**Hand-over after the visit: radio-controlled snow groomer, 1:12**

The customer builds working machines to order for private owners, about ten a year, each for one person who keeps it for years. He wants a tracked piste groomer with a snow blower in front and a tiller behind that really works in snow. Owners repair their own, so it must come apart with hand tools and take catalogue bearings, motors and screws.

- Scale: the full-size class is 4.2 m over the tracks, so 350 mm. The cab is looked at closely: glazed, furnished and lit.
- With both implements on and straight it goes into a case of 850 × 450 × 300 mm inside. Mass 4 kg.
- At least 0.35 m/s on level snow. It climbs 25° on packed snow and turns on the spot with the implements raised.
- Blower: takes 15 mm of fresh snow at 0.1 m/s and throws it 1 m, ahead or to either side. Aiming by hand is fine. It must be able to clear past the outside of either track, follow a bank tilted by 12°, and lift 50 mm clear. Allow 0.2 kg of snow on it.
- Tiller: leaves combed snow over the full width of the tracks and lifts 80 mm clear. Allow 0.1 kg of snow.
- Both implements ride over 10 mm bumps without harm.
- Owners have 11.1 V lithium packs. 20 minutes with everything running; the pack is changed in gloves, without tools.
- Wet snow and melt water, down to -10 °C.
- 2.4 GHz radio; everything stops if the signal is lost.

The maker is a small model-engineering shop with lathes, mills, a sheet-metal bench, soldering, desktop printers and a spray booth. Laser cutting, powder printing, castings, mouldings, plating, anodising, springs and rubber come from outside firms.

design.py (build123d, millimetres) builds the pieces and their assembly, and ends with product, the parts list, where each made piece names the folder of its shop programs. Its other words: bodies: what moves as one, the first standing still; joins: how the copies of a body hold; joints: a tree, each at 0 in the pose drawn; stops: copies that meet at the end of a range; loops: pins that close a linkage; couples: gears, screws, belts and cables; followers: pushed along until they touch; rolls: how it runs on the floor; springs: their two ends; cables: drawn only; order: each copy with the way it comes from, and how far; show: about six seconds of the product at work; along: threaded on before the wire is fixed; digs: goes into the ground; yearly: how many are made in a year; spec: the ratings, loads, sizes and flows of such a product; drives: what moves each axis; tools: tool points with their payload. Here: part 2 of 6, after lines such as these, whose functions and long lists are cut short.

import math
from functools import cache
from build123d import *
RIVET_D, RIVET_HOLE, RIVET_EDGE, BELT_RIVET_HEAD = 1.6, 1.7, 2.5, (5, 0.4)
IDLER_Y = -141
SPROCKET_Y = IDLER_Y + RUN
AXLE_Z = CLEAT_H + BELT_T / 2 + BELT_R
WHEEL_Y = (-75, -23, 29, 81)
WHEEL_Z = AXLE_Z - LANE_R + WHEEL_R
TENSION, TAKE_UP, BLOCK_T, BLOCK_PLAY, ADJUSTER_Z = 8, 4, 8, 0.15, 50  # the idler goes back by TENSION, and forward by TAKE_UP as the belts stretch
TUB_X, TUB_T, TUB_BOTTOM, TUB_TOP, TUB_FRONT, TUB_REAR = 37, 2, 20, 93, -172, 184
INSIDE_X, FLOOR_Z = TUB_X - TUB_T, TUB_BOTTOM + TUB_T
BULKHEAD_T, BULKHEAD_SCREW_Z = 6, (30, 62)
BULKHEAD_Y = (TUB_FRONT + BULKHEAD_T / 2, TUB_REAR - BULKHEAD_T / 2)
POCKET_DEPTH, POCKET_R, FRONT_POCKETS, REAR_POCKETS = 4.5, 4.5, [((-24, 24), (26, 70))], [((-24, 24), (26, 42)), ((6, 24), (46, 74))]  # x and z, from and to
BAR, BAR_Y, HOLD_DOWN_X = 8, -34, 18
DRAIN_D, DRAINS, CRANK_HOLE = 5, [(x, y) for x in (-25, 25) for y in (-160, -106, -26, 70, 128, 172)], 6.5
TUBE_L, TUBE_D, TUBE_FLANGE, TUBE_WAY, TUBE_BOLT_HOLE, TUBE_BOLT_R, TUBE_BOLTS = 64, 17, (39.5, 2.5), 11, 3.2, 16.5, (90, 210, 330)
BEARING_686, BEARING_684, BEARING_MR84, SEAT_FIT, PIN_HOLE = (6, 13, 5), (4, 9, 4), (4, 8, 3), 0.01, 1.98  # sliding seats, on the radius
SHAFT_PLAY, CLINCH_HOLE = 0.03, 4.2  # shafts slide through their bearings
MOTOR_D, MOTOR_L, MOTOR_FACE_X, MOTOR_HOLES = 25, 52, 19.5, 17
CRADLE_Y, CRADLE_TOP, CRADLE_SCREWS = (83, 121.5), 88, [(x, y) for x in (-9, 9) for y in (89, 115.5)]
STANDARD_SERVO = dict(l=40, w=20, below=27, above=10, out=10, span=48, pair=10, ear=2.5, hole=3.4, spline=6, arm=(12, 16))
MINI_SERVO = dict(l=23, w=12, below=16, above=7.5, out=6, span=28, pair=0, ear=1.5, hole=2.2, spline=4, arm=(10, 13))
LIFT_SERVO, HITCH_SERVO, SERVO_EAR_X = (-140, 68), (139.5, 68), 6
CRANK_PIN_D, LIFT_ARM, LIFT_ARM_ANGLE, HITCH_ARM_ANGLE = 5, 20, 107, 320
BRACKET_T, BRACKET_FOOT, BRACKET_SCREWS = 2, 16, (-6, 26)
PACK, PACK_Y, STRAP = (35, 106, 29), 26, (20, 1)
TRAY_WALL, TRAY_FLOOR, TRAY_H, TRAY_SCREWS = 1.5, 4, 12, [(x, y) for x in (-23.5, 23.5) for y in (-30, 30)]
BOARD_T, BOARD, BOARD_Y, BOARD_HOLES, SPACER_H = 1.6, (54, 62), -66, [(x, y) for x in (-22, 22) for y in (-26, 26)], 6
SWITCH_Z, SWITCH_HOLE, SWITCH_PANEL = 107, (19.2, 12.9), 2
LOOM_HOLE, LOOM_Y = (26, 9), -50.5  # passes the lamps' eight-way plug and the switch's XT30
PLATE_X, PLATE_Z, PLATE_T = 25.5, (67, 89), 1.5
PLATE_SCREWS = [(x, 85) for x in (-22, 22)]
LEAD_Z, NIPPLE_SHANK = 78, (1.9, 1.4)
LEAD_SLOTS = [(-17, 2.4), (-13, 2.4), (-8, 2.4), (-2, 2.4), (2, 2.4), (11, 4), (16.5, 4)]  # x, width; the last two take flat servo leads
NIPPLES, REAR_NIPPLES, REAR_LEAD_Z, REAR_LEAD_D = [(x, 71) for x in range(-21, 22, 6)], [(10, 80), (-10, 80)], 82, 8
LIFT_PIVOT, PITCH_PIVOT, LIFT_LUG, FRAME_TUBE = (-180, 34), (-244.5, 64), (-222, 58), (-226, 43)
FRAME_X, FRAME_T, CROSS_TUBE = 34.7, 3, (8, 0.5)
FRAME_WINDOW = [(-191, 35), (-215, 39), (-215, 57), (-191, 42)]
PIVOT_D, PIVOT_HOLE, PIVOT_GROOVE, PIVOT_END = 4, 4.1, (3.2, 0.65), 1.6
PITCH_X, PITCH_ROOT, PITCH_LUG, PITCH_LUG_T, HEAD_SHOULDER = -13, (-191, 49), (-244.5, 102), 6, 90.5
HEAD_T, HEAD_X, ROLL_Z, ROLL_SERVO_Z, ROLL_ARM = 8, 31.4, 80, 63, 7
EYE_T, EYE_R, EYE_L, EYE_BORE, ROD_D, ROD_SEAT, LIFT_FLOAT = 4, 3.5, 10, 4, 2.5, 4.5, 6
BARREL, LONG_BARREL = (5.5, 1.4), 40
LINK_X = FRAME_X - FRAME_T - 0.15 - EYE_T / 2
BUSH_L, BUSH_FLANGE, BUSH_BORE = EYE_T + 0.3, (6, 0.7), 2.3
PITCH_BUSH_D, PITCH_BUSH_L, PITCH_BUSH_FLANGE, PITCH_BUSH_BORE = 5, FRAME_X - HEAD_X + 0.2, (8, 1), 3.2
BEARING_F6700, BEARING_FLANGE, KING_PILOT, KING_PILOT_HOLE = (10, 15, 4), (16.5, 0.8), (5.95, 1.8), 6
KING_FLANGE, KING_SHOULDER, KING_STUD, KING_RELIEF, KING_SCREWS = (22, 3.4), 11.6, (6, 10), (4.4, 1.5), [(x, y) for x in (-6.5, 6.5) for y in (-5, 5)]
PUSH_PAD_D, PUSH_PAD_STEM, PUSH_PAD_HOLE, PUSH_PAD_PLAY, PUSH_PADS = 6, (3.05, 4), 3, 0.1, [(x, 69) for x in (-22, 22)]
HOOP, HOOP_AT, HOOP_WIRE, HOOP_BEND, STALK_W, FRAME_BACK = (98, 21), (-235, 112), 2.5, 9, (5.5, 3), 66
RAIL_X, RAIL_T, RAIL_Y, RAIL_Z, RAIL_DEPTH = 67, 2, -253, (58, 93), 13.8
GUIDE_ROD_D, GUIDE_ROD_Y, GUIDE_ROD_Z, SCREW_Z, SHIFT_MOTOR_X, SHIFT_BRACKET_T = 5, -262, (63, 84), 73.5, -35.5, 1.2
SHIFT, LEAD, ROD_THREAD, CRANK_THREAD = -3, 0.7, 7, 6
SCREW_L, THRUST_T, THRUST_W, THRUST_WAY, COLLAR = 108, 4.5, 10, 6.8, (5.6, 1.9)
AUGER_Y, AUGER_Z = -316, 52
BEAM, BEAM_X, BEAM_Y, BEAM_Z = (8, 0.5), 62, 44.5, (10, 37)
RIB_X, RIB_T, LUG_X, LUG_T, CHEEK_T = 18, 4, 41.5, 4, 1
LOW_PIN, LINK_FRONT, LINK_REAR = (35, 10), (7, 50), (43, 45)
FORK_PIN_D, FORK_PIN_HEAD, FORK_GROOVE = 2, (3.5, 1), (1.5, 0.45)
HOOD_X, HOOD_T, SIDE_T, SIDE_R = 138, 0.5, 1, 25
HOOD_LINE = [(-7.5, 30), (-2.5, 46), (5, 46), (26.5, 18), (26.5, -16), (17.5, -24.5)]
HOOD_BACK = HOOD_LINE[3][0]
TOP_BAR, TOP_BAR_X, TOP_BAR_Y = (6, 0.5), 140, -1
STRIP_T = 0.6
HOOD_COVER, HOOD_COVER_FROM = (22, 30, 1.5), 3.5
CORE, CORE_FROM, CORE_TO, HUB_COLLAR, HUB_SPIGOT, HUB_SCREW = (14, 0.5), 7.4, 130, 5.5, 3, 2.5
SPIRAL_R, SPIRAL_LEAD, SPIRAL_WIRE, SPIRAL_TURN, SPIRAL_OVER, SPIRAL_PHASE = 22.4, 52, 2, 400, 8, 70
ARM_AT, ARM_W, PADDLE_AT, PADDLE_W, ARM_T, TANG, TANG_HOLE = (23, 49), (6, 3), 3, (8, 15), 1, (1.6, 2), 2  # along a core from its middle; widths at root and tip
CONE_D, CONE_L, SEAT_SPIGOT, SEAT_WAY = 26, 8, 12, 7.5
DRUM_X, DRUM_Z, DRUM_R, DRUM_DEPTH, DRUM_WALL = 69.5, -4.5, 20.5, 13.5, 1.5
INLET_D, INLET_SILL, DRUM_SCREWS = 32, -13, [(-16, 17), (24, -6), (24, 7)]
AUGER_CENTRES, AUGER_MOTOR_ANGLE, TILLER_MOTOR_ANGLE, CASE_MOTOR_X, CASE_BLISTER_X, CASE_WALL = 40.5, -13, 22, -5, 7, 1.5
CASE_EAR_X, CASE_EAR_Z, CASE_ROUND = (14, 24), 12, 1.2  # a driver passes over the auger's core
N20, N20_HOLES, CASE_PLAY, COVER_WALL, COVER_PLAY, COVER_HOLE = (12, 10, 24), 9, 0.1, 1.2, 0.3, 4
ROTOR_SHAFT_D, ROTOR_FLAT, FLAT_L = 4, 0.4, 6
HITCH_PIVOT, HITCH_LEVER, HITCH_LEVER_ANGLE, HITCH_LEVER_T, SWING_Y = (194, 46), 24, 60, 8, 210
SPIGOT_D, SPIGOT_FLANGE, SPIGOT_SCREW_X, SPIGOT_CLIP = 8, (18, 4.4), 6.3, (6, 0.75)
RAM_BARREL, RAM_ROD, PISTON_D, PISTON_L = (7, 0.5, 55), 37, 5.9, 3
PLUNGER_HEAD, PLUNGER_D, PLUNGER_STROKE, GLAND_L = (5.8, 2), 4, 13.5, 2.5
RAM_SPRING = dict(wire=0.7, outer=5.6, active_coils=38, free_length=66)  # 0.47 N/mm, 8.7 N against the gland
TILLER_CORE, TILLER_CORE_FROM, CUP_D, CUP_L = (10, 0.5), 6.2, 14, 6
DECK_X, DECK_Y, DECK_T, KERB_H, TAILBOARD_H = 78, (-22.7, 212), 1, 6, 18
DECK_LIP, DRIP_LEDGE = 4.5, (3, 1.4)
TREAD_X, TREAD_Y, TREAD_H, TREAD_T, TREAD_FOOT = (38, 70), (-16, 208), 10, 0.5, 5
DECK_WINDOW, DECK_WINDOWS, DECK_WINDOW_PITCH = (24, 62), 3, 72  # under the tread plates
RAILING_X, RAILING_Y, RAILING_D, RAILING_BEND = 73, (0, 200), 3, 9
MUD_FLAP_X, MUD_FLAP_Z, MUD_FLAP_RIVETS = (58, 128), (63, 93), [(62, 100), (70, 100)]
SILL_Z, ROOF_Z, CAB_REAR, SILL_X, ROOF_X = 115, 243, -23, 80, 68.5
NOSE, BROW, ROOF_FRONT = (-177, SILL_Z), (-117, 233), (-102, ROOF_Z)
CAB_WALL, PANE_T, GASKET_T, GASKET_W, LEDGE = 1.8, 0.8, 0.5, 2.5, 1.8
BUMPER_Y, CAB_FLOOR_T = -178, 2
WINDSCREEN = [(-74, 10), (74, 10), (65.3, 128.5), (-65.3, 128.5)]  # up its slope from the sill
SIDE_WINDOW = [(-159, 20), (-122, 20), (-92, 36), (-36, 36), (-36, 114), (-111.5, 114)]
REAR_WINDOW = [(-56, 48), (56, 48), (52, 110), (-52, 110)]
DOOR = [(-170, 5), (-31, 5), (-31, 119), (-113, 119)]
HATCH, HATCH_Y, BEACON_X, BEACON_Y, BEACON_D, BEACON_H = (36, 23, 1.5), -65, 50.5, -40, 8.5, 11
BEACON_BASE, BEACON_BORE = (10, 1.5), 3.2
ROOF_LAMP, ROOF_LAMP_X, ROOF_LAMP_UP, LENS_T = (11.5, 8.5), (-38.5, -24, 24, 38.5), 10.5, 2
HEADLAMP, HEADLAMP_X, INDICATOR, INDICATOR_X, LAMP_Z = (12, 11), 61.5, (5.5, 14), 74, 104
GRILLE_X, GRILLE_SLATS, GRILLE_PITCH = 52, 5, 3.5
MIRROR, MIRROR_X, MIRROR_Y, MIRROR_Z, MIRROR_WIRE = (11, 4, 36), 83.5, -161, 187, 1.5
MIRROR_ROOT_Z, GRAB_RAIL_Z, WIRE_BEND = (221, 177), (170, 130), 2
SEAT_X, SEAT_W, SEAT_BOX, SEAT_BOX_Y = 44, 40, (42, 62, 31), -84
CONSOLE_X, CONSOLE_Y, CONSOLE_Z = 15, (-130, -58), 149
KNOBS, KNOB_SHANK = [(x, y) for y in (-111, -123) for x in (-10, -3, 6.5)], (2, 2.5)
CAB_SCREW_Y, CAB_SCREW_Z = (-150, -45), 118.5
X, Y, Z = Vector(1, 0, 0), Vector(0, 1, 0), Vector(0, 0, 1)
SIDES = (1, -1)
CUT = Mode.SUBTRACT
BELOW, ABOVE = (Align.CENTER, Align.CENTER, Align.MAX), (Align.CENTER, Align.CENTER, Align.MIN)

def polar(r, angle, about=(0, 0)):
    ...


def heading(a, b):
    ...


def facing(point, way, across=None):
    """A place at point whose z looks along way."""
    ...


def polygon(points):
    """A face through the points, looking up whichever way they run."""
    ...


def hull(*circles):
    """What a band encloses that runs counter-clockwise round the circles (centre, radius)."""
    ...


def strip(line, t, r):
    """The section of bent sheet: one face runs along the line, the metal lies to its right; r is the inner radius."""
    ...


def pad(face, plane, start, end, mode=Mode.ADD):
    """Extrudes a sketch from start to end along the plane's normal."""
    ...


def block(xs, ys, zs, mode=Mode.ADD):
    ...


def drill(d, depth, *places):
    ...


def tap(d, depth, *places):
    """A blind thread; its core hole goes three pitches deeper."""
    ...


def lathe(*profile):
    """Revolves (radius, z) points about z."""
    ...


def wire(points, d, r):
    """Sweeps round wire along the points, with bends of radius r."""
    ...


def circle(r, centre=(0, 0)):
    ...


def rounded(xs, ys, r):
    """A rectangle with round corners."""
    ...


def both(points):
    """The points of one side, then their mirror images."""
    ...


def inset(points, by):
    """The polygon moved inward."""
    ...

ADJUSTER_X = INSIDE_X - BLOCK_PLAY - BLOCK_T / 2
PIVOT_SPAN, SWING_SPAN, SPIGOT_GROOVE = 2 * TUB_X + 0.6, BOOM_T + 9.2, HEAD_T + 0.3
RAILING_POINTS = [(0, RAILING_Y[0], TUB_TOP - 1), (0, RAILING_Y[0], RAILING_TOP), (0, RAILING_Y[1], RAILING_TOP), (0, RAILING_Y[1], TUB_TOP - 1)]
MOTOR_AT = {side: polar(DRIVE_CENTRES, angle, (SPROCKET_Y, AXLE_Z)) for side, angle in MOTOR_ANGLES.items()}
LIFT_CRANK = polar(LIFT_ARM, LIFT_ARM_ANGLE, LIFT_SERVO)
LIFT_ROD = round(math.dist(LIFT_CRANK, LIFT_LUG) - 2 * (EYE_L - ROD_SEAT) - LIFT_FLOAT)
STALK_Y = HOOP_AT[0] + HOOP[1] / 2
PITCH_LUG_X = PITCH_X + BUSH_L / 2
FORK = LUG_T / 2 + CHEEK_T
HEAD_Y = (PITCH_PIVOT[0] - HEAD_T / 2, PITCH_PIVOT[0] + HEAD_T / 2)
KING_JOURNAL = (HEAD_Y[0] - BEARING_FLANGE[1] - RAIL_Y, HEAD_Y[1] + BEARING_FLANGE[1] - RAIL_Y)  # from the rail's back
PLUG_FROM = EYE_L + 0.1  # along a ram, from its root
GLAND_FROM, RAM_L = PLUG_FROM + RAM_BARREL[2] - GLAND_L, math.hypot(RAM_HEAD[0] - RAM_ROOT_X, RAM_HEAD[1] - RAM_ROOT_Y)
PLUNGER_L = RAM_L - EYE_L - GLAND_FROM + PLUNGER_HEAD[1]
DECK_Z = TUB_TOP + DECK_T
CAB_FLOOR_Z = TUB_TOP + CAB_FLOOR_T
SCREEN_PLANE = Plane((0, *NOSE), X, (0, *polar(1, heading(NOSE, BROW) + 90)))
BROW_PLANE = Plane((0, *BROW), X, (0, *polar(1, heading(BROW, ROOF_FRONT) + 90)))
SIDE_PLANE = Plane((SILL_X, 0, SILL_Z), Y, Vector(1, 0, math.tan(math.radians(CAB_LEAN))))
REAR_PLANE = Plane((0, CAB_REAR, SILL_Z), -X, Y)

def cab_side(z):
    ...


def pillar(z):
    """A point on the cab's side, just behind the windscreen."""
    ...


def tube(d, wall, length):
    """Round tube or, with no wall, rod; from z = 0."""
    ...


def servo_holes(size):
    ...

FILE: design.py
def make_bearing_tube():
    """Seats for two 686 bearings; the pilot stands in the tub's wall, whose outside is z = 0."""
    seat, deep, r = BEARING_686[1] / 2 + SEAT_FIT, BEARING_686[2], TUBE_D / 2
    with BuildPart() as part:
        lathe((seat + 0.3, -TUB_T), (r, -TUB_T), (r, 0), (TUBE_FLANGE[0] / 2, 0), (TUBE_FLANGE[0] / 2, TUBE_FLANGE[1]), (r, TUBE_FLANGE[1]), (r, TUBE_L), (seat + 0.3, TUBE_L), (seat, TUBE_L - 0.3),
              (seat, TUBE_L - deep), (TUBE_WAY / 2, TUBE_L - deep), (TUBE_WAY / 2, deep - TUB_T), (seat, deep - TUB_T), (seat, 0.3 - TUB_T))
        drill(TUBE_BOLT_HOLE, TUBE_FLANGE[1], *[(*polar(TUBE_BOLT_R, a), TUBE_FLANGE[1]) for a in TUBE_BOLTS])
    return part.part


# ---------------------------------------------------------------- tub


def bracket_screws(side):
    """Where a servo bracket is screwed to the floor: side 1 at the front, -1 at the rear."""
    y = LIFT_SERVO[0] if side > 0 else HITCH_SERVO[0]
    return [(SERVO_EAR_X + BRACKET_FOOT - 5, y + v) for v in BRACKET_SCREWS]


def make_tub():
    side = lambda points: [facing((TUB_X, *p), X) for p in points]
    with BuildPart() as part:
        pad(strip([(TUB_X, TUB_TOP), (TUB_X, TUB_BOTTOM), (-TUB_X, TUB_BOTTOM), (-TUB_X, TUB_TOP)], TUB_T, TUB_T), Plane.XZ, -TUB_REAR, -TUB_FRONT)
        for s in SIDES:
            pad(hull((LIFT_PIVOT, 6), ((TUB_FRONT, 27), 0), ((TUB_FRONT, 70), 0)), Plane.YZ, s * INSIDE_X, s * TUB_X)
            pad(hull((HITCH_PIVOT, 6), ((TUB_REAR, 64), 0), ((TUB_REAR, 30), 0)), Plane.YZ, s * INSIDE_X, s * TUB_X)
        pad(hull(((IDLER_Y - TAKE_UP, AXLE_Z), 3.6), ((IDLER_Y + TENSION, AXLE_Z), 3.6)), Plane.YZ, -TUB_X, TUB_X, CUT)
        drill(PIVOT_HOLE, 2 * TUB_X, *side([LIFT_PIVOT, HITCH_PIVOT]))
        drill(CRANK_HOLE, 2 * TUB_X, *side([LIFT_CRANK]))  # lets in the crank's bushes
        drill(5.2, 2 * TUB_X, *side([(y, WHEEL_Z) for y in WHEEL_Y]))
        drill(TUBE_D + 0.2, 2 * TUB_X, *side([(SPROCKET_Y, AXLE_Z)]))
        drill(CLINCH_HOLE, 2 * TUB_X, *side([polar(TUBE_BOLT_R, a, (SPROCKET_Y, AXLE_Z)) for a in TUBE_BOLTS]))
        drill(3.4, 2 * TUB_X, *side([*((y, z) for y in BULKHEAD_Y for z in BULKHEAD_SCREW_Z), (BAR_Y, TUB_TOP - BAR / 2)]))
        floor = [*bracket_screws(1), *bracket_screws(-1), *((x, PACK_Y + y) for x, y in TRAY_SCREWS), *((x, BOARD_Y + y) for x, y in BOARD_HOLES)]
        drill(3.4, TUB_T, *[(*p, FLOOR_Z) for p in floor])
        drill(DRAIN_D, TUB_T, *[(*p, FLOOR_Z) for p in DRAINS])  # melt water runs out below the pack and the board
        for x, y in CRADLE_SCREWS:  # slots to tension the drive belts
            pad(hull(((x, y - 1), 1.7), ((x, y + 1), 1.7)), Plane.XY, TUB_BOTTOM, FLOOR_Z, CUT)
    return part.part


def bulkhead(outline, pockets, inward):
    pad(polygon(both([(INSIDE_X - 2.5, FLOOR_Z), (INSIDE_X, FLOOR_Z + 2.5), *outline])), Plane.XZ, -BULKHEAD_T / 2, BULKHEAD_T / 2)
    for xs, zs in pockets:
        pad(rounded(xs, zs, POCKET_R), Plane.XZ, -inward * BULKHEAD_T / 2, -inward * (BULKHEAD_T / 2 - POCKET_DEPTH), CUT)
    tap(3, 7, *[facing((s * INSIDE_X, 0, z), s * X) for s in SIDES for z in BULKHEAD_SCREW_Z])
    tap(3, 7.5, *[(s * HOLD_DOWN_X, 0, TUB_TOP) for s in SIDES])


def make_front_bulkhead():
    """The lift links pass its shoulders; the leads pass its window."""
    front = lambda points: [facing((x, -BULKHEAD_T / 2, z), -Y) for x, z in points]
    with BuildPart() as part:
        bulkhead([(INSIDE_X, 68), (PLATE_X, 68), (PLATE_X, TUB_TOP)], FRONT_POCKETS, 1)
        pad(hull(((-17, 77.5), 4), ((17, 77.5), 4)), Plane.XZ, -BULKHEAD_T, BULKHEAD_T, CUT)
        drill(3.2, BULKHEAD_T, *front([(s * ADJUSTER_X, ADJUSTER_Z) for s in SIDES]))
        drill(2, BULKHEAD_T, *front(PLATE_SCREWS))
    return part.part


def make_rear_bulkhead():
    with BuildPart() as part:
        bulkhead([(INSIDE_X, TUB_TOP)], REAR_POCKETS, -1)
        block((-18, 2.5), (-BULKHEAD_T, BULKHEAD_T), (46, 74), CUT)  # the hitch's lever and link
        drill(REAR_LEAD_D, BULKHEAD_T, facing((0, -BULKHEAD_T / 2, REAR_LEAD_Z), -Y))  # the tiller's leads
        drill(2, BULKHEAD_T, *[facing((x, -BULKHEAD_T / 2, z), -Y) for x, z in REAR_NIPPLES])
    return part.part


def make_cross_bar():
    with BuildPart() as part:
        Box(2 * INSIDE_X, BAR, BAR)
        tap(3, 7, *[facing((s * INSIDE_X, 0, 0), s * X) for s in SIDES])
        drill(3, BAR, *[(s * HOLD_DOWN_X, 0, BAR / 2) for s in SIDES])
    return part.part


def make_hose_plate():
    """The leads are laid into its slots from above, with their plugs on."""
    with BuildPart() as part:
        block((-PLATE_X, PLATE_X), (-PLATE_T, 0), PLATE_Z)
        for x, wide in LEAD_SLOTS:
            pad(hull(((x, LEAD_Z), wide / 2), ((x, PLATE_Z[1]), wide / 2)), Plane.XZ, 0, PLATE_T, CUT)
        for d, points in ((2.4, PLATE_SCREWS), (2, NIPPLES)):
            drill(d, PLATE_T, *[facing((x, 0, z), Y) for x, z in points])
    return part.part


def make_hose_nipple():
    with BuildPart() as part:
        lathe((0, -NIPPLE_SHANK[1]), (NIPPLE_SHANK[0] / 2, -NIPPLE_SHANK[1]), (NIPPLE_SHANK[0] / 2, 0), (1.75, 0), (1.75, 2), (1.1, 2), (1.1, 4), (0, 4))
    return part.part


def make_motor_cradle():
    """Each wall carries one motor's face and lets the other's tail through."""
    out = MOTOR_FACE_X + BRACKET_T
    with BuildPart() as part:
        pad(strip([(out, CRADLE_TOP), (out, FLOOR_Z), (-out, FLOOR_Z), (-out, CRADLE_TOP)], BRACKET_T, BRACKET_T), Plane.XZ, -CRADLE_Y[1], -CRADLE_Y[0])
        for s in SIDES:
            y, z = MOTOR_AT[s]
            drill(7.2, BRACKET_T, facing((s * out, y, z), s * X))
            drill(3.4, BRACKET_T, *[facing((s * out, y + v * MOTOR_HOLES / 2, z), s * X) for v in SIDES])
            drill(MOTOR_D + 0.6, 2 * BRACKET_T, facing((-s * out, y, z), -s * X))
        drill(CLINCH_HOLE, BRACKET_T, *[(*p, FLOOR_Z + BRACKET_T) for p in CRADLE_SCREWS])
    return part.part


def make_servo_bracket():
    """Holds a standard servo, 40 x 20 with holes 48 x 10; its output lies over y = 0."""
    size, z = STANDARD_SERVO, LIFT_SERVO[1]
    with BuildPart() as part:
        pad(strip([(SERVO_EAR_X + BRACKET_FOOT, FLOOR_Z), (SERVO_EAR_X, FLOOR_Z), (SERVO_EAR_X, z + 9)], BRACKET_T, BRACKET_T), Plane.XZ, -38, 17.7)
        block((0, INSIDE_X), (-size["out"] - 0.3, size["l"] - size["out"] + 0.3), (z - size["w"] / 2 - 0.3, TUB_TOP), CUT)
        drill(3.4, BRACKET_T, *[facing((SERVO_EAR_X, y, z + v), -X) for y, v in servo_holes(size)])
        drill(CLINCH_HOLE, BRACKET_T, *[(x, y - LIFT_SERVO[0], FLOOR_Z + BRACKET_T) for x, y in bracket_screws(1)])
    return part.part


def make_battery_tray():
    """Holds the pack clear of the tub's floor, and drains through its windows. The strap passes under its middle."""
    wide, long, strap = PACK[0] / 2 + 0.5, PACK[1] / 2 + 0.5, STRAP[0] / 2 + 1
    with BuildPart() as part:
        Box(2 * (wide + TRAY_WALL), 2 * (long + TRAY_WALL), TRAY_H, align=ABOVE)
        for x, y in TRAY_SCREWS:
            pad(hull(((x, y), 4), ((x / 2, y), 4)), Plane.XY, 0, 9)
        block((-wide, wide), (-long, long), (TRAY_FLOOR, TRAY_H), CUT)
        for s in SIDES:
            block((4 - wide, wide - 4), (s * (strap + 3), s * (long - 4)), (0, TRAY_FLOOR), CUT)
            block((4 - wide, wide - 4), (s * (long - 4), s * (long + TRAY_WALL)), (0, 2), CUT)
            block((s * PACK[0] / 2, s * (wide + TRAY_WALL)), (-strap, strap), (0, TRAY_H), CUT)
        block((-wide, wide), (-strap, strap), (0, 0.5 + STRAP[1]), CUT)
        drill(2.3, 9, *[(*p, 9) for p in TRAY_SCREWS])
    return part.part


def make_power_board():
    with BuildPart() as part:
        Box(*BOARD, BOARD_T, align=ABOVE)
        drill(3.2, BOARD_T, *[(*p, BOARD_T) for p in BOARD_HOLES])
    return part.part


# ---------------------------------------------------------------- deck


def deck_screws():
    return [(s * HOLD_DOWN_X, BULKHEAD_Y[1]) for s in SIDES]


def make_deck():
    """The lid of the battery bay: its lip slides under the cab's drip ledge, and two thumb screws hold its rear."""
    front, rear = DECK_Y[0] + 3 * DECK_T, DECK_Y[1] - 3 * DECK_T
    with BuildPart() as part:
        pad(strip([(DECK_X, TUB_TOP + KERB_H), (DECK_X, TUB_TOP), (-DECK_X, TUB_TOP), (-DECK_X, TUB_TOP + KERB_H)], DECK_T, DECK_T), Plane.XZ, -rear, -front)
        pad(strip([(front, TUB_TOP), (DECK_Y[0], TUB_TOP), (DECK_Y[0], TUB_TOP + DECK_LIP)], DECK_T, DECK_T), Plane.YZ, 3 * DECK_T - DECK_X, DECK_X - 3 * DECK_T)
        pad(strip([(DECK_Y[1], TUB_TOP + TAILBOARD_H), (DECK_Y[1], TUB_TOP), (rear, TUB_TOP)], DECK_T, DECK_T), Plane.YZ, 3 * DECK_T - DECK_X, DECK_X - 3 * DECK_T)
        with BuildSketch(Plane.XY.offset(TUB_TOP)):
            with Locations((0, sum(TREAD_Y) / 2)):
                with GridLocations(sum(TREAD_X), DECK_WINDOW_PITCH, 2, DECK_WINDOWS):
                    RectangleRounded(*DECK_WINDOW, 5)
        extrude(amount=DECK_T, mode=CUT)
        drill(3.4, DECK_T, *[(*p, DECK_Z) for p in deck_screws()])
        drill(RAILING_D + 0.1, DECK_T, *[(s * RAILING_X, y, DECK_Z) for s in SIDES for y in RAILING_Y])
        drill(RIVET_HOLE, DECK_T, *[facing((s * x, DECK_Y[1], z), Y) for s in SIDES for x, z in MUD_FLAP_RIVETS])
    return part.part


def make_tread_plate():
    """A raised walkway on each side of the deck's middle; its foot is bonded to the deck, z = 0."""
    (inner, outer), half = TREAD_X, (TREAD_Y[1] - TREAD_Y[0]) / 2
    with BuildPart() as part:
        pad(strip([(inner - TREAD_FOOT, TREAD_T), (inner, TREAD_T), (inner, TREAD_H), (outer, TREAD_H), (outer, 0)], TREAD_T, TREAD_T), Plane.XZ, -half, half)
    return part.part


def make_railing():
    """Scale trim, like the mirrors and grab rails: the model is picked up under its tracks."""
    with BuildPart() as part:
        wire(RAILING_POINTS, RAILING_D, RAILING_BEND)
    return part.part


def make_mud_flap():
    """Polycarbonate, which gives way to a knock."""
    (inner, outer), (low, high) = MUD_FLAP_X, MUD_FLAP_Z
    with BuildPart() as part:
        pad(polygon([(inner, low), (outer - 22, low), (outer, low + 13), (outer, high), (DECK_X - 3, high), (DECK_X - 3, 104), (inner, 104)]), Plane.XZ, -DECK_T / 2, DECK_T / 2)
        drill(RIVET_HOLE, DECK_T, *[facing((x, DECK_T / 2, z), Y) for x, z in MUD_FLAP_RIVETS])
    return part.part


# ---------------------------------------------------------------- cab


def cab_screws():
    return [facing((s * cab_side(CAB_SCREW_Z), y, CAB_SCREW_Z), Vector(s * SIDE_PLANE.z_dir.X, 0, SIDE_PLANE.z_dir.Z)) for s in SIDES for y in CAB_SCREW_Y]


def cab_hold_down():
    return [(s * HOLD_DOWN_X, y) for s in SIDES for y in (BULKHEAD_Y[0], BAR_Y)]


@cache
def cab_body(wall):
    """The cab's outer form, or what lies a wall inside it; it runs on below the sill."""
    below = polar(-20, heading(NOSE, BROW), NOSE)
    with BuildPart() as part:
        pad(inset([below, (CAB_REAR, below[1]), (CAB_REAR, ROOF_Z), ROOF_FRONT, BROW], wall), Plane.YZ, -2 * SILL_X, 2 * SILL_X)
        pad(inset(both([(cab_side(below[1]), below[1]), (cab_side(ROOF_Z - 5), ROOF_Z - 5), (ROOF_X - 1.5, ROOF_Z)]), wall), Plane.XZ, 0, 200, Mode.INTERSECT)
    return part.part


def window(plane, outline):
    pad(inset(outline, -0.2), plane, -PANE_T, 1, CUT)
    pad(inset(outline, LEDGE), plane, -2 * CAB_WALL, 0, CUT)


def make_cab():
    with BuildPart() as part:
        add(cab_body(0))
        add(cab_body(CAB_WALL), mode=CUT)
        split(bisect_by=Plane.XY.offset(SILL_Z))
        split(bisect_by=Plane.YZ)
        window(SIDE_PLANE, SIDE_WINDOW)
        pad(polygon(DOOR).cut(inset(DOOR, 0.8)), SIDE_PLANE, -0.5, 1, CUT)  # the door's seam
        pad(hull(((-56, 26), 1.2), ((-44, 26), 1.2)), SIDE_PLANE, -1, 2)  # its handle
        for z in (*MIRROR_ROOT_Z, *GRAB_RAIL_Z):
            drill(MIRROR_WIRE + 0.2, 5, facing(pillar(z) + X, X))
        mirror(about=Plane.YZ)
        window(SCREEN_PLANE, WINDSCREEN)
        window(REAR_PLANE, REAR_WINDOW)
        with BuildSketch(Plane.XY.offset(ROOF_Z)):
            with Locations((0, HATCH_Y)):
                RectangleRounded(*HATCH[:2], 2)
        extrude(amount=HATCH[2])
        lamps = [BROW_PLANE.location * Pos(x, ROOF_LAMP_UP) for x in ROOF_LAMP_X]
        with Locations(*[p * Pos(0, 0, -1) for p in lamps]):
            Box(ROOF_LAMP[0] + 3.4, ROOF_LAMP[1] + 3.4, 5.5, align=BELOW)
        with Locations(*lamps):
            Box(ROOF_LAMP[0] + 1.2, ROOF_LAMP[1] + 1.2, LENS_T, align=BELOW, mode=CUT)
        drill(3.1, 7, *lamps, *[(s * BEACON_X, BEACON_Y, ROOF_Z) for s in SIDES])
        drill(2.5, 3, *cab_screws())
    return part.part


def make_cab_base():
    """Floor, sills and bumper; its lip stands inside the cab. Its rear wall carries the main switch and the drip ledge."""
    ledge = TUB_TOP + DECK_LIP + 0.2
    with BuildPart() as part:
        block((-SILL_X, SILL_X), (BUMPER_Y, CAB_REAR), (TUB_TOP, SILL_Z))
        with BuildPart(mode=Mode.PRIVATE) as lip:
            add(cab_body(CAB_WALL + 0.25))
            block((-SILL_X, SILL_X), (BUMPER_Y + 9, CAB_REAR), (SILL_Z - 1, SILL_Z + 7), Mode.INTERSECT)
        add(lip.part)
        block((6 - SILL_X, SILL_X - 6), (BUMPER_Y + 6.5, CAB_REAR - 4), (CAB_FLOOR_Z, SILL_Z + 8), CUT)
        for ys in ((BUMPER_Y + 6.5, CAB_SCREW_Y[0] - 4), (CAB_SCREW_Y[0] + 4, CAB_SCREW_Y[1] - 4), (CAB_SCREW_Y[1] + 4, CAB_REAR - 4)):
            block((2 - SILL_X, SILL_X - 2), ys, (CAB_FLOOR_Z, SILL_Z - 3), CUT)
        for s in SIDES:
            for y in CAB_SCREW_Y:  # bosses for the cab's screws
                block((s * (SILL_X - 8), s * (SILL_X - 5)), (y - 3.5, y + 3.5), (CAB_FLOOR_Z, SILL_Z + 7))
        for x, size in ((HEADLAMP_X, HEADLAMP), (INDICATOR_X, INDICATOR)):
            with Locations(*[facing((s * x, BUMPER_Y, LAMP_Z), -Y, X) for s in SIDES]):
                Box(size[0] + 0.4, size[1] + 0.4, LENS_T - 0.5, align=BELOW, mode=CUT)
        drill(3.1, 7, *[facing((s * HEADLAMP_X, BUMPER_Y, LAMP_Z), -Y) for s in SIDES])
        with Locations(facing((0, BUMPER_Y, LAMP_Z), -Y, X)):
            with GridLocations(0, GRILLE_PITCH, 1, GRILLE_SLATS):
                Box(2 * GRILLE_X, GRILLE_PITCH / 2, 2, align=BELOW, mode=CUT)
        drill(3.4, CAB_FLOOR_T, *[(*p, CAB_FLOOR_Z) for p in cab_hold_down()])
        drill(6.6, SILL_Z - CAB_FLOOR_Z, *[(*p, SILL_Z) for p in cab_hold_down()[::2]])
        with Locations((0, LOOM_Y, CAB_FLOOR_Z)):
            Box(*LOOM_HOLE, CAB_FLOOR_T, align=BELOW, mode=CUT)
        block((-SILL_X, SILL_X), (CAB_REAR, CAB_REAR + DRIP_LEDGE[0]), (TUB_TOP, ledge + DRIP_LEDGE[1]))
        block((3 * DECK_T - DECK_X - 0.3, DECK_X - 3 * DECK_T + 0.3), (CAB_REAR, CAB_REAR + DRIP_LEDGE[0]), (TUB_TOP, ledge), CUT)
        with Locations(facing((0, CAB_REAR, SWITCH_Z), Y, X)):
            Box(*SWITCH_HOLE, 4, align=BELOW, mode=CUT)
        block((-12, 12), (CAB_REAR - 4, CAB_REAR - SWITCH_PANEL), (CAB_FLOOR_Z + 3, SILL_Z - 1), CUT)
        drill(1.7, 9, *cab_screws())
    return part.part


def pane(outline):
    with BuildPart() as part:
        pad(polygon(outline), Plane.XY, -PANE_T / 2, PANE_T / 2)
    return part.part


def gasket(outline):
    """A black surround, glued over the pane's edge; the glue seals, and nothing squeezes it."""
    with BuildPart() as part:
        pad(inset(outline, -0.7), Plane.XY, -GASKET_T / 2, GASKET_T / 2)
        pad(inset(outline, GASKET_W - 0.7), Plane.XY, -1, 1, CUT)
    return part.part


def make_windscreen():
    return pane(WINDSCREEN)


def make_side_window():
    return pane(SIDE_WINDOW)


def make_rear_window():
    return pane(REAR_WINDOW)


def make_windscreen_gasket():
    return gasket(WINDSCREEN)


def make_side_gasket():
    return gasket(SIDE_WINDOW)


def make_rear_gasket():
    return gasket(REAR_WINDOW)


def lens(size):
    with BuildPart() as part:
        with BuildSketch():
            RectangleRounded(*size, 1)
        extrude(amount=LENS_T)
    return part.part


def make_roof_lens():
    return lens(ROOF_LAMP)


def make_headlamp_lens():
    return lens(HEADLAMP)


def make_indicator_lens():
    return lens(INDICATOR)


def make_beacon():
    with BuildPart() as part:
        lathe((BEACON_BORE / 2, 0), (BEACON_D / 2, 0), (BEACON_D / 2 - 0.5, BEACON_H), (0, BEACON_H), (0, 5), (BEACON_BORE / 2, 5))
        fillet(part.edges().sort_by(Axis.Z)[-1], 2)
    return part.part


def make_beacon_base():
    return tube(BEACON_BASE[0], (BEACON_BASE[0] - BEACON_BORE) / 2, BEACON_BASE[1])


def mirror_arm_points(side):
    top, low = (pillar(z) for z in MIRROR_ROOT_Z)
    back, half = MIRROR_Y + MIRROR[1] / 2, MIRROR[2] / 2
    points = [top - 2.5 * X, top + 3 * X, Vector(MIRROR_X, back, MIRROR_Z + half + 2), Vector(MIRROR_X, back, MIRROR_Z - half - 2), low + 4 * X, low - 2.5 * X]
    return [(side * p.X, p.Y, p.Z) for p in points]


def mirror_arm(side):
    with BuildPart() as part:
        wire(mirror_arm_points(side), MIRROR_WIRE, WIRE_BEND)
    return part.part


def make_left_mirror_arm():
    return mirror_arm(1)


def make_right_mirror_arm():
    return mirror_arm(-1)


def make_mirror():
    """The arm lies in the groove of its back."""
    with BuildPart() as part:
        with BuildSketch(Plane.XZ):
            RectangleRounded(MIRROR[0], MIRROR[2], 2.5)
        extrude(amount=MIRROR[1] / 2, both=True)
        fillet(part.faces().sort_by(Axis.Y)[0].edges(), 1.5)
        drill(MIRROR_WIRE + 0.1, MIRROR[2], (0, MIRROR[1] / 2, MIRROR[2] / 2))
    return part.part


def grab_rail_points():
    top, low = (pillar(z) for z in GRAB_RAIL_Z)
    return [(-2.5, 0, 0), (3.5, 0, 0), tuple(low - top + 3.5 * X), tuple(low - top - 2.5 * X)]


def make_grab_rail():
    with BuildPart() as part:
        wire(grab_rail_points(), MIRROR_WIRE, WIRE_BEND)
    return part.part


def make_seat_box():
    with BuildPart() as part:
        Box(*SEAT_BOX, align=ABOVE)
        Box(SEAT_BOX[0] - 2.4, SEAT_BOX[1] - 2.4, SEAT_BOX[2] - 1.2, align=ABOVE, mode=CUT)
    return part.part


def make_seat():
    """Stands on its box; hollow from below and behind."""
    outline = polygon([(-35, 0), (29, 0), (45, 88), (37, 90), (17, 11), (-35, 10)])
    with BuildPart() as part:
        pad(outline.fillet_2d(3, [v for v in outline.vertices() if v.Y > 1]), Plane.YZ, -SEAT_W / 2, SEAT_W / 2)
        for s in SIDES:  # bolsters
            pad(hull(((-30, 9), 4), ((16, 10), 4)), Plane.YZ, s * (SEAT_W / 2 - 7), s * (SEAT_W / 2 - 0.5))
            pad(hull(((19, 18), 4.5), ((33, 72), 4)), Plane.YZ, s * (SEAT_W / 2 - 7.5), s * (SEAT_W / 2 - 1))
        pad(polygon([(-28, -1), (40, -1), (48, 84), (38, 84), (19, 8), (-28, 8)]), Plane.YZ, 2 - SEAT_W / 2, SEAT_W / 2 - 2, CUT)
    return part.part


def make_door_trim():
    with BuildPart() as part:
        pad(polygon([(-118, 0), (-52, 0), (-52, 48), (-88, 48), (-118, 33)]), Plane.YZ, -1, 1)
    return part.part


def make_console():
    """With the steering wheel on its nose."""
    front, rear = CONSOLE_Y
    outline = [(front + 6, CAB_FLOOR_Z), (rear, CAB_FLOOR_Z), (rear, CONSOLE_Z), (front, CONSOLE_Z), (front, CONSOLE_Z - 10)]
    with BuildPart() as part:
        pad(polygon(outline), Plane.YZ, -CONSOLE_X, CONSOLE_X)
        block((1.2 - CONSOLE_X, CONSOLE_X - 1.2), (front + 7.2, rear - 1.2), (CAB_FLOOR_Z, CONSOLE_Z - 3), CUT)
        block((-1.5, 1.5), (front - 16, front), (CONSOLE_Z - 4, CONSOLE_Z - 1))
        with Locations((0, front - 6, CONSOLE_Z - 2.5)):
            Torus(10, 1.2)
        drill(KNOB_SHANK[0] + 0.1, 3, *[(*p, CONSOLE_Z) for p in KNOBS])
    return part.part


def make_knob():
    with BuildPart() as part:
        lathe((0, -KNOB_SHANK[1]), (KNOB_SHANK[0] / 2, -KNOB_SHANK[1]), (KNOB_SHANK[0] / 2, 0), (2, 0), (2, 2.2), (1.3, 3), (0, 3))
    return part.part


def make_display():
    return lens((7, 14))


# ---------------------------------------------------------------- links and pins


def rod_eye(slot):
    """Its shank points along +x."""
    with BuildPart() as part:
        with BuildSketch():
            Rectangle(EYE_L + slot, EYE_T + 0.5, align=(Align.MIN, Align.CENTER))
            add(hull(((0, 0), EYE_R + 0.5), ((slot, 0), EYE_R + 0.5)) if slot else circle(EYE_R))
            add(hull(((0.1, 0), EYE_BORE / 2 + 0.1), ((slot, 0), EYE_BORE / 2 + 0.1)) if slot else circle(EYE_BORE / 2), mode=CUT)
        extrude(amount=EYE_T / 2, both=True)
        drill(ROD_D + 0.1, ROD_SEAT + 0.5, facing((EYE_L + slot, 0, 0), X))
    return part.part


def make_rod_eye():
    return rod_eye(0)


def make_float_eye():
    """Pulls at the far end of its slot, so that the ground can lift the blower.."""
    return rod_eye(LIFT_FLOAT)


def make_lift_rod():
    return tube(ROD_D, 0, LIFT_ROD)


def make_ram_stub():
    return tube(ROD_D, 0, PLUG_FROM + PISTON_L - EYE_L + ROD_SEAT)


def make_ram_rod():
    return tube(ROD_D, 0, RAM_ROD)


def make_ram_barrel():
    return tube(*RAM_BARREL)


def make_ram_piston():
    """Plugs the barrel's root.."""
    return tube(PISTON_D, (PISTON_D - ROD_D - 0.2) / 2, PISTON_L)


def make_ram_gland():
    """Plugs the barrel's mouth, and stops the plunger there.."""
    return tube(PISTON_D, (PISTON_D - PLUNGER_D - 0.1) / 2, GLAND_L)


def make_ram_plunger():
    """With the boom straight, its head lies on the gland and its stem on the rod's eye."""
    (head, thick), bore = PLUNGER_HEAD, (ROD_D + 0.1) / 2
    with BuildPart() as part:
        lathe((bore, 0), (head / 2, 0), (head / 2, thick), (PLUNGER_D / 2, thick), (PLUNGER_D / 2, PLUNGER_L), (bore, PLUNGER_L))
    return part.part


def plunger_from(number):
    root, head = RAM_ENDS[number - 1]
    return min((head - root).length, RAM_L) - EYE_L - PLUNGER_L


def ram_spring(number):
    """Captive and preloaded between plug and plunger: only the ram that the swing shortens pushes, so 260 Nmm hold the raised boom straight.."""
    return tube(RAM_SPRING["outer"], RAM_SPRING["wire"], plunger_from(number) - PLUG_FROM - PISTON_L)


def make_left_ram_spring():
    return ram_spring(1)


def make_right_ram_spring():
    return ram_spring(2)


def make_long_barrel():
    """A dummy cylinder on a solid push rod."""
    return tube(*BARREL, LONG_BARREL)


def bush(d, length, flange, bore):
    """A screw clamps its foot, z = 0; the link turns on it, under the flange."""
    with BuildPart() as part:
        lathe((bore / 2, 0), (d / 2 - 0.03, 0), (d / 2 - 0.03, length), (flange[0] / 2, length), (flange[0] / 2, length + flange[1]), (bore / 2, length + flange[1]))
    return part.part

def make_link_bush():
    return bush(EYE_BORE, BUSH_L, BUSH_FLANGE, BUSH_BORE)


def make_pitch_bush():
    return bush(PITCH_BUSH_D, PITCH_BUSH_L, PITCH_BUSH_FLANGE, PITCH_BUSH_BORE)


def grooved_pin(between):
    """4 mm pin with a DIN 6799 3.2 groove at each end; its middle is the origin."""
    r, (root, wide) = PIVOT_D / 2, PIVOT_GROOVE
    half = [(r, between / 2), (root / 2, between / 2), (root / 2, between / 2 + wide), (r, between / 2 + wide), (r, between / 2 + PIVOT_END - 0.3), (r - 0.3, between / 2 + PIVOT_END), (0, between / 2 + PIVOT_END)]
    with BuildPart() as part:
        lathe(*[(a, -z) for a, z in half[::-1]], *half)
    return part.part


def make_pivot_pin():
    return grooved_pin(PIVOT_SPAN)


def make_swing_pin():
    return grooved_pin(SWING_SPAN)


def make_fork_pin():
    """Headed, with a DIN 6799 1.5 groove; the head stands on z = 0."""
    r, (head, high), (root, wide), groove = FORK_PIN_D / 2, FORK_PIN_HEAD, FORK_GROOVE, -2 * FORK - 0.2
    with BuildPart() as part:
        lathe((0, high), (head / 2, high), (head / 2, 0), (r, 0), (r, groove), (root / 2, groove), (root / 2, groove - wide), (r, groove - wide), (r, groove - wide - 0.6), (r - 0.3, groove - wide - 0.9), (0, groove - wide - 0.9))
    return part.part


def make_crank_pin():
    half = LINK_X - BUSH_L / 2
    with BuildPart() as part:
        Cylinder(CRANK_PIN_D / 2, 2 * half)
        tap(2, CRANK_THREAD, (0, 0, half), facing((0, 0, -half), -Z))
    return part.part


def make_roll_spigot():
    """The flange's shoulder is z = 0; the journal runs in the boom's head, behind a DIN 6799 6 clip."""
    r, groove, (flange, thick) = SPIGOT_D / 2 - 0.025, SPIGOT_GROOVE, SPIGOT_FLANGE
    root, far = SPIGOT_CLIP[0] / 2, groove + SPIGOT_CLIP[1]
    with BuildPart() as part:
        lathe((0, -thick), (flange / 2, -thick), (flange / 2, 0), (r, 0), (r, groove), (root, groove), (root, far), (r, far), (r, far + 0.9), (r - 0.4, far + 1.3), (0, far + 1.3))
        drill(2, thick, *[(s * SPIGOT_SCREW_X, 0, 0) for s in SIDES])
    return part.part


def make_king_pin():
    """The blower rolls on it. A pilot centres its flange on the rail's back, z = 0, and four M3 screws hold it; an M6 lock nut shuts two flanged ball bearings in on its journal, back to back."""
    (flange, thick), (near, far), (thread, long), (root, wide) = KING_FLANGE, KING_JOURNAL, KING_STUD, KING_RELIEF
    r, (pilot, deep) = (BEARING_F6700[0] - SHAFT_PLAY) / 2, KING_PILOT
    with BuildPart() as part:
        lathe((0, -deep), (pilot / 2 - 0.5, -deep), (pilot / 2, 0.5 - deep), (pilot / 2, 0), (flange / 2, 0), (flange / 2, thick), (KING_SHOULDER / 2, thick), (KING_SHOULDER / 2, near), (r, near), (r, far - 0.3), (r - 0.3, far),
              (root / 2, far), (root / 2, far + wide), (thread / 2, far + wide), (thread / 2, far + long - 0.8), (root / 2, far + long), (0, far + long))
        drill(3, thick, *[(*p, thick) for p in KING_SCREWS])
    return part.part


def make_push_pad():
    """One on each side of the king pin: the rail's back slides on them, and they take the push of the snow past the bearings."""
    (stem, long), high = PUSH_PAD_STEM, HEAD_Y[0] - RAIL_Y - PUSH_PAD_PLAY
    with BuildPart() as part:
        lathe((0, -long), (stem / 2 - 0.3, -long), (stem / 2, 0.3 - long), (stem / 2, 0), (PUSH_PAD_D / 2, 0), (PUSH_PAD_D / 2, high), (0, high))
    return part.part


# ---------------------------------------------------------------- front carrier


def make_frame_side():
    """Its stalk carries the hose hoop."""
    (root, tip), top = STALK_W, HOOP_AT[1] - HOOP_WIRE / 2
    with BuildPart() as part:
        pad(polygon([(STALK_Y + v, z) for v, z in both([(root / 2, FRAME_BACK - 4), (tip / 2, top)])]), Plane.YZ, -FRAME_T / 2, FRAME_T / 2)
        pad(hull((LIFT_PIVOT, 5.5), ((LIFT_LUG[0] + 1, FRAME_BACK - 4), 4), ((STALK_Y - 4, FRAME_BACK - 4), 4), (FRAME_TUBE, 7)), Plane.YZ, -FRAME_T / 2, FRAME_T / 2)
        pad(hull((PITCH_PIVOT, 5.5), ((FRAME_TUBE[0], FRAME_TUBE[1] + 7), 8)), Plane.YZ, -FRAME_T / 2, FRAME_T / 2)
        opening = polygon(FRAME_WINDOW)
        pad(opening.fillet_2d(2.5, opening.vertices()), Plane.YZ, -FRAME_T, FRAME_T, CUT)
        for d, point in ((PIVOT_HOLE, LIFT_PIVOT), (PITCH_BUSH_D, PITCH_PIVOT), (2.1, LIFT_LUG), (CROSS_TUBE[0] + 0.1, FRAME_TUBE)):
            drill(d, FRAME_T, facing((FRAME_T / 2, *point), X))
    return part.part


def make_pivot_tube():
    return tube(*CROSS_TUBE, 2 * (FRAME_X - FRAME_T))


def make_frame_tube():
    return tube(*CROSS_TUBE, 2 * FRAME_X)


def make_pitch_servo_plate():
    """Soldered on both cross tubes."""
    with BuildPart() as part:
        pad(hull((LIFT_PIVOT, 6.5), (PITCH_ROOT, EYE_R)), Plane.YZ, 0, FRAME_T)
        pad(hull((LIFT_PIVOT, 6.5), (FRAME_TUBE, 7)), Plane.YZ, 0, FRAME_T)
        drill(CROSS_TUBE[0] + 0.1, FRAME_T, *[facing((FRAME_T, *p), X) for p in (LIFT_PIVOT, FRAME_TUBE)])
        drill(2, FRAME_T, facing((FRAME_T, *PITCH_ROOT), X))
    return part.part


def hoop_points():
    """It starts and ends in the middle of its rear bar."""
    x, y = HOOP[0] / 2, HOOP[1] / 2
    return [(0.05, y, 0), (x, y, 0), (x, -y, 0), (-x, -y, 0), (-x, y, 0), (-0.05, y, 0)]


def make_hose_hoop():
    with BuildPart() as part:
        wire(hoop_points(), HOOP_WIRE, HOOP_BEND)
    return part.part


def head_outline():
    size, z, lug = MINI_SERVO, PITCH_PIVOT[1], PITCH_LUG[1]
    face = polygon([(-HEAD_X, z - 10), (HEAD_X, z - 10), (HEAD_X, z + 9), (8, HEAD_SHOULDER), (PITCH_LUG_X + PITCH_LUG_T, HEAD_SHOULDER), (PITCH_LUG_X + PITCH_LUG_T, lug + 4), (PITCH_LUG_X, lug + 4),
                    (PITCH_LUG_X, lug - 2.5), (PITCH_LUG_X + 2, HEAD_SHOULDER), (-HEAD_X, z + 9)])  # under its eye the lug falls back, clear of the servo's rod
    face = face.fillet_2d(2.2, [v for v in face.vertices() if abs(v.Y - HEAD_SHOULDER) < 0.1])
    left, right, top = size["l"] - size["out"] + 0.4, -size["out"] - 0.4, ROLL_SERVO_Z + size["w"] / 2 + 0.4
    bay = polygon([(right, 0), (left, 0), (left, top), (right, top)])
    return face.cut(bay.fillet_2d(1.6, bay.vertices())).face()


def make_carrier_head():
    """Pitches between the frame's sides; carries the king pin's bearings, the push pads and the roll servo."""
    with BuildPart() as part:
        pad(head_outline(), Plane.XZ, -HEAD_T / 2, HEAD_T / 2)
        drill(BEARING_F6700[1] + 2 * SEAT_FIT, HEAD_T, facing((0, HEAD_T / 2, ROLL_Z), Y))
        drill(PUSH_PAD_HOLE, HEAD_T, *[facing((x, HEAD_T / 2, z), Y) for x, z in PUSH_PADS])
        drill(2, HEAD_T, *[facing((x, HEAD_T / 2, ROLL_SERVO_Z), Y) for x, _ in servo_holes(MINI_SERVO)])
        tap(3, 6.5, *[facing((s * HEAD_X, 0, PITCH_PIVOT[1]), s * X) for s in SIDES])
        drill(2, PITCH_LUG_T, facing((PITCH_LUG_X, 0, PITCH_LUG[1]), -X))
    return part.part


SHIFT_LEAD_X, SHIFT_LEAD_D = SHIFT_MOTOR_X - N20[2] - 1.5, 3.5
SHIFT_BRACKET_RIVETS = [(SHIFT_MOTOR_X + 6, SCREW_Z + v) for v in (-3, 3)]


def make_shift_rail():
    """The fixed beam; its back lies on y = 0."""
    low, high = RAIL_Z
    span, pin = RAIL_X - 2.5 * RAIL_T, ROLL_SERVO_Z - ROLL_ARM
    with BuildPart() as part:
        pad(strip([(-RAIL_X, -RAIL_DEPTH), (-RAIL_X, 0), (RAIL_X, 0), (RAIL_X, -RAIL_DEPTH)], RAIL_T, RAIL_T), Plane.XY, low, high - 2.4 * RAIL_T)
        pad(strip([(-RAIL_DEPTH, high), (0, high), (0, high - 3 * RAIL_T)], RAIL_T, RAIL_T), Plane.YZ, -span, span)
        pad(polygon(both([(4, pin - 5), (9, low)])), Plane.XZ, 0, RAIL_T)
        pad(hull(((0, pin - 0.5), 1.35), ((0, pin + 5), 1.35)), Plane.XZ, 0, RAIL_T, CUT)  # the roll servo's pin runs here
        drill(3.4, RAIL_T, *[facing((x, 0, ROLL_Z + z), Y) for x, z in KING_SCREWS])
        drill(KING_PILOT_HOLE, RAIL_T, facing((0, 0, ROLL_Z), Y))
        drill(RIVET_HOLE, RAIL_T, *[facing((x, 0, z), Y) for x, z in SHIFT_BRACKET_RIVETS])
        drill(3.2, 2 * RAIL_X, *[facing((RAIL_X, GUIDE_ROD_Y - RAIL_Y, z), X) for z in GUIDE_ROD_Z])
        drill(THRUST_WAY, RAIL_T, facing((RAIL_X, GUIDE_ROD_Y - RAIL_Y, SCREW_Z), X))
        block((RAIL_X - RAIL_T, RAIL_X), (-RAIL_DEPTH, GUIDE_ROD_Y - RAIL_Y), (SCREW_Z - 2.2, SCREW_Z + 2.2), CUT)  # lets the lead screw in
        drill(SHIFT_LEAD_D, RAIL_T, facing((SHIFT_LEAD_X, 0, SCREW_Z), Y))  # the shift motor's lead
    return part.part


def make_guide_rod():
    with BuildPart() as part:
        Cylinder(GUIDE_ROD_D / 2, 2 * (RAIL_X - RAIL_T))
        tap(3, ROD_THREAD, (0, 0, RAIL_X - RAIL_T), facing((0, 0, RAIL_T - RAIL_X), -Z))
    return part.part


def make_thrust_housing():
    """Clamps an MR84 bearing (4 x 8 x 3) to the rail's end, z = 0."""
    rods = [(z - SCREW_Z, 0) for z in GUIDE_ROD_Z]
    with BuildPart() as part:
        pad(hull(*((p, THRUST_W / 2) for p in rods)), Plane.XY, 0, THRUST_T)
        drill(BEARING_MR84[1], BEARING_MR84[2], facing((0, 0, 0), -Z))
        drill(THRUST_WAY, THRUST_T, (0, 0, THRUST_T))
        drill(3.4, THRUST_T, *[(*p, THRUST_T) for p in rods])
    return part.part


def make_screw_collar():
    """Tapped M4."""
    return tube(COLLAR[0], (COLLAR[0] - 4) / 2, COLLAR[1])


def n20_face(thick, place):
    """Holes for an N20's bush and screws."""
    drill(4.2, thick, place)
    drill(1.8, thick, *[place * Pos(s * N20_HOLES / 2, 0) for s in SIDES])


def make_shift_motor_bracket():
    back, t = -RAIL_T, SHIFT_BRACKET_T
    with BuildPart() as part:
        pad(strip([(SHIFT_MOTOR_X, -RAIL_DEPTH), (SHIFT_MOTOR_X, back), (SHIFT_MOTOR_X + 9, back)], t, t), Plane.XY, SCREW_Z - 6.5, SCREW_Z + 6.5)
        n20_face(t, facing((SHIFT_MOTOR_X + t, GUIDE_ROD_Y - RAIL_Y, SCREW_Z), X, Z))
        drill(RIVET_HOLE, t, *[facing((x, back, z), Y) for x, z in SHIFT_BRACKET_RIVETS])
    return part.part


# ---------------------------------------------------------------- carriage


def box_tube(size, half):
    side, wall = size
    with BuildPart() as part:
        with BuildSketch(Plane.YZ):
            Rectangle(side, side)
            Rectangle(side - 2 * wall, side - 2 * wall, mode=CUT)
        extrude(amount=half, both=True)
    return part.part


def make_carriage_beam():
    return box_tube(BEAM, BEAM_X)


def carriage_rib(with_nut):
    """Slides on both guide rods. One is the lead screw's nut."""
    front, back, y = BEAM_Y - BEAM[0] / 2, BEAM_Y + BEAM[0] / 2, GUIDE_ROD_Y - AUGER_Y
    low, high = BEAM_Z[0] + BEAM[0] / 2, BEAM_Z[1] - BEAM[0] / 2
    with BuildPart() as part:
        pad(polygon([(back, low - 7.5), (y + 4.2, low - 7.5), (y + 4.2, high + 3.5), (back, high + 3.5), (back, high), (front + 2, high), (front + 2, low), (back, low)]), Plane.YZ, -RIB_T / 2, RIB_T / 2)
        drill(GUIDE_ROD_D + 0.1, RIB_T, *[facing((RIB_T / 2, y, z - AUGER_Z), X) for z in GUIDE_ROD_Z])
        if with_nut:
            drill(4, RIB_T, facing((RIB_T / 2, y, SCREW_Z - AUGER_Z), X))
        else:
            block((-RIB_T, RIB_T), (y - 5.6, y + 6), (SCREW_Z - AUGER_Z - 6.8, SCREW_Z - AUGER_Z + 6.8), CUT)
    return part.part


def make_nut_rib():
    return carriage_rib(True)


def make_open_rib():
    return carriage_rib(False)


def make_carriage_cheek():
    front, back, top = BEAM_Y - BEAM[0] / 2, BEAM_Y + BEAM[0] / 2, BEAM_Z[1] + BEAM[0] / 2
    with BuildPart() as part:
        pad(hull((LOW_PIN, 3.5), ((back, BEAM_Z[0] - 3), 0), ((back, top), 0), (LINK_REAR, 3), ((front - 2.5, top - 4), 0)), Plane.YZ, -CHEEK_T / 2, CHEEK_T / 2)
        for z in BEAM_Z:
            block((-1, 1), (front, back + 1), (z - BEAM[0] / 2 - 0.05, z + BEAM[0] / 2 + 0.05), CUT)
        drill(2.1, CHEEK_T, *[facing((CHEEK_T / 2, *p), X) for p in (LOW_PIN, LINK_REAR)])
    return part.part


def make_top_link():
    with BuildPart() as part:
        pad(hull((LINK_FRONT, 2.6), (LINK_REAR, 2.6)), Plane.YZ, -LUG_T / 2, LUG_T / 2)
        drill(2.1, LUG_T, *[facing((LUG_T / 2, *p), X) for p in (LINK_FRONT, LINK_REAR)])
    return part.part


# ---------------------------------------------------------------- blower


def hood_screws():
    """Where the drums' and the gear case's screws pass the hood's back: x, z."""
    return [*((s * (DRUM_X + x), DRUM_Z + z) for s in SIDES for x, z in DRUM_SCREWS), *((s * x, CASE_EAR_Z) for s in SIDES for x in CASE_EAR_X)]


def make_blower_hood():
    back = lambda points: [facing((x, HOOD_BACK, z), Y) for x, z in points]
    with BuildPart() as part:
        pad(strip(HOOD_LINE, HOOD_T, 1), Plane.YZ, -HOOD_X, HOOD_X)
        block((CASE_MOTOR_X - 0.4, CASE_BLISTER_X + 0.4), (10, 30), (-30, 15.5), CUT)
        with BuildSketch(Plane.XZ.offset(-HOOD_BACK)):
            with Locations(*[(s * DRUM_X, DRUM_Z) for s in SIDES]):
                Circle(INLET_D / 2)
            split(bisect_by=Plane((0, INLET_SILL, 0), z_dir=Y))
        extrude(amount=HOOD_T, mode=CUT)
        drill(2.4, HOOD_T, *back(hood_screws()[:6]))
        drill(3, HOOD_T, *back(hood_screws()[6:]))  # oversize: the gear case finds its place on the shaft
    return part.part


def make_blower_side():
    with BuildPart() as part:
        pad(hull(((0, 0), SIDE_R), ((25.5, -17), 3), ((25.5, 19), 3), ((4.5, 44), 2), ((-1, 44), 2)), Plane.YZ, -SIDE_T / 2, SIDE_T / 2)
        pad(polygon([HOOD_LINE[0], (-30, HOOD_LINE[0][1] - 18), (-30, 50), (HOOD_LINE[1][0] + 1.25, 50)]).cut(circle(SIDE_R)), Plane.YZ, -1, 1, CUT)
        drill(SEAT_SPIGOT + 0.1, SIDE_T, facing((SIDE_T / 2, 0, 0), X))
    return part.part


def make_top_bar():
    return box_tube(TOP_BAR, TOP_BAR_X)


def make_hood_strip():
    with BuildPart() as part:
        Box(2 * HOOD_X - 0.5, math.dist(*HOOD_LINE[:2]) - 0.5, STRIP_T, align=(Align.CENTER, Align.MIN, Align.MIN))
    return part.part


def make_hood_cover():
    """A raised plate at each end of the hood's rear slope."""
    with BuildPart() as part:
        with BuildSketch():
            RectangleRounded(*HOOD_COVER[:2], 1)
        extrude(amount=HOOD_COVER[2])
    return part.part


def make_hood_ear():
    slope = heading(HOOD_LINE[2], HOOD_LINE[3])
    with BuildPart() as part:
        pad(hull((LINK_FRONT, 2.8), (polar(1.2, slope, HOOD_LINE[2]), 0), (polar(12, slope, HOOD_LINE[2]), 0)), Plane.YZ, -CHEEK_T / 2, CHEEK_T / 2)
        drill(2.1, CHEEK_T, facing((CHEEK_T / 2, *LINK_FRONT), X))
    return part.part


def make_hood_lug():
    with BuildPart() as part:
        pad(hull((LOW_PIN, 3.5), ((HOOD_BACK, 17), 0), ((HOOD_BACK, 3.5), 0)), Plane.YZ, -LUG_T / 2, LUG_T / 2)
        drill(2.1, LUG_T, facing((LUG_T / 2, *LOW_PIN), X))
    return part.part


def bearing_seat(root, tip, length):
    """z = 0 is the side plate's inner face. Its inner end holds a 684 bearing (4 x 9 x 4)."""
    seat, deep = BEARING_684[1] / 2 + SEAT_FIT, BEARING_684[2]
    with BuildPart() as part:
        lathe((SEAT_WAY / 2, -SIDE_T), (SEAT_SPIGOT / 2, -SIDE_T), (SEAT_SPIGOT / 2, 0), (root / 2, 0), (root / 2, 1), (tip / 2, length), (seat + 0.3, length), (seat, length - 0.3), (seat, length - deep), (SEAT_WAY / 2, length - deep))
    return part.part


def make_bearing_cone():
    return bearing_seat(CONE_D, CORE[0] + 1, CONE_L)


def make_bearing_cup():
    return bearing_seat(CUP_D, 12, CUP_L)


def rotor_hub(core):
    """Plugs a core tube, whose end is z = 0."""
    r, bore = core[0] / 2, ROTOR_SHAFT_D / 2
    with BuildPart() as part:
        lathe((bore, -HUB_SPIGOT), (r - core[1] - 0.05, -HUB_SPIGOT), (r - core[1] - 0.05, 0), (r, 0), (r, HUB_COLLAR - 0.5), (2.75, HUB_COLLAR - 0.5), (2.75, HUB_COLLAR), (bore, HUB_COLLAR))
        drill(3, r, facing((0, r, HUB_SCREW), Y))
    return part.part


def make_auger_hub():
    return rotor_hub(CORE)


def make_tiller_hub():
    return rotor_hub(TILLER_CORE)


def arm_places():
    """Along a core from its middle: (z, angle). The spirals of the two quarters run toward one another."""
    return [(s * z, SPIRAL_PHASE + 360 * (z - PADDLE_AT) / SPIRAL_LEAD) for s in SIDES for z in ARM_AT]


def tang_places():
    return [(0, SPIRAL_PHASE), *arm_places()]
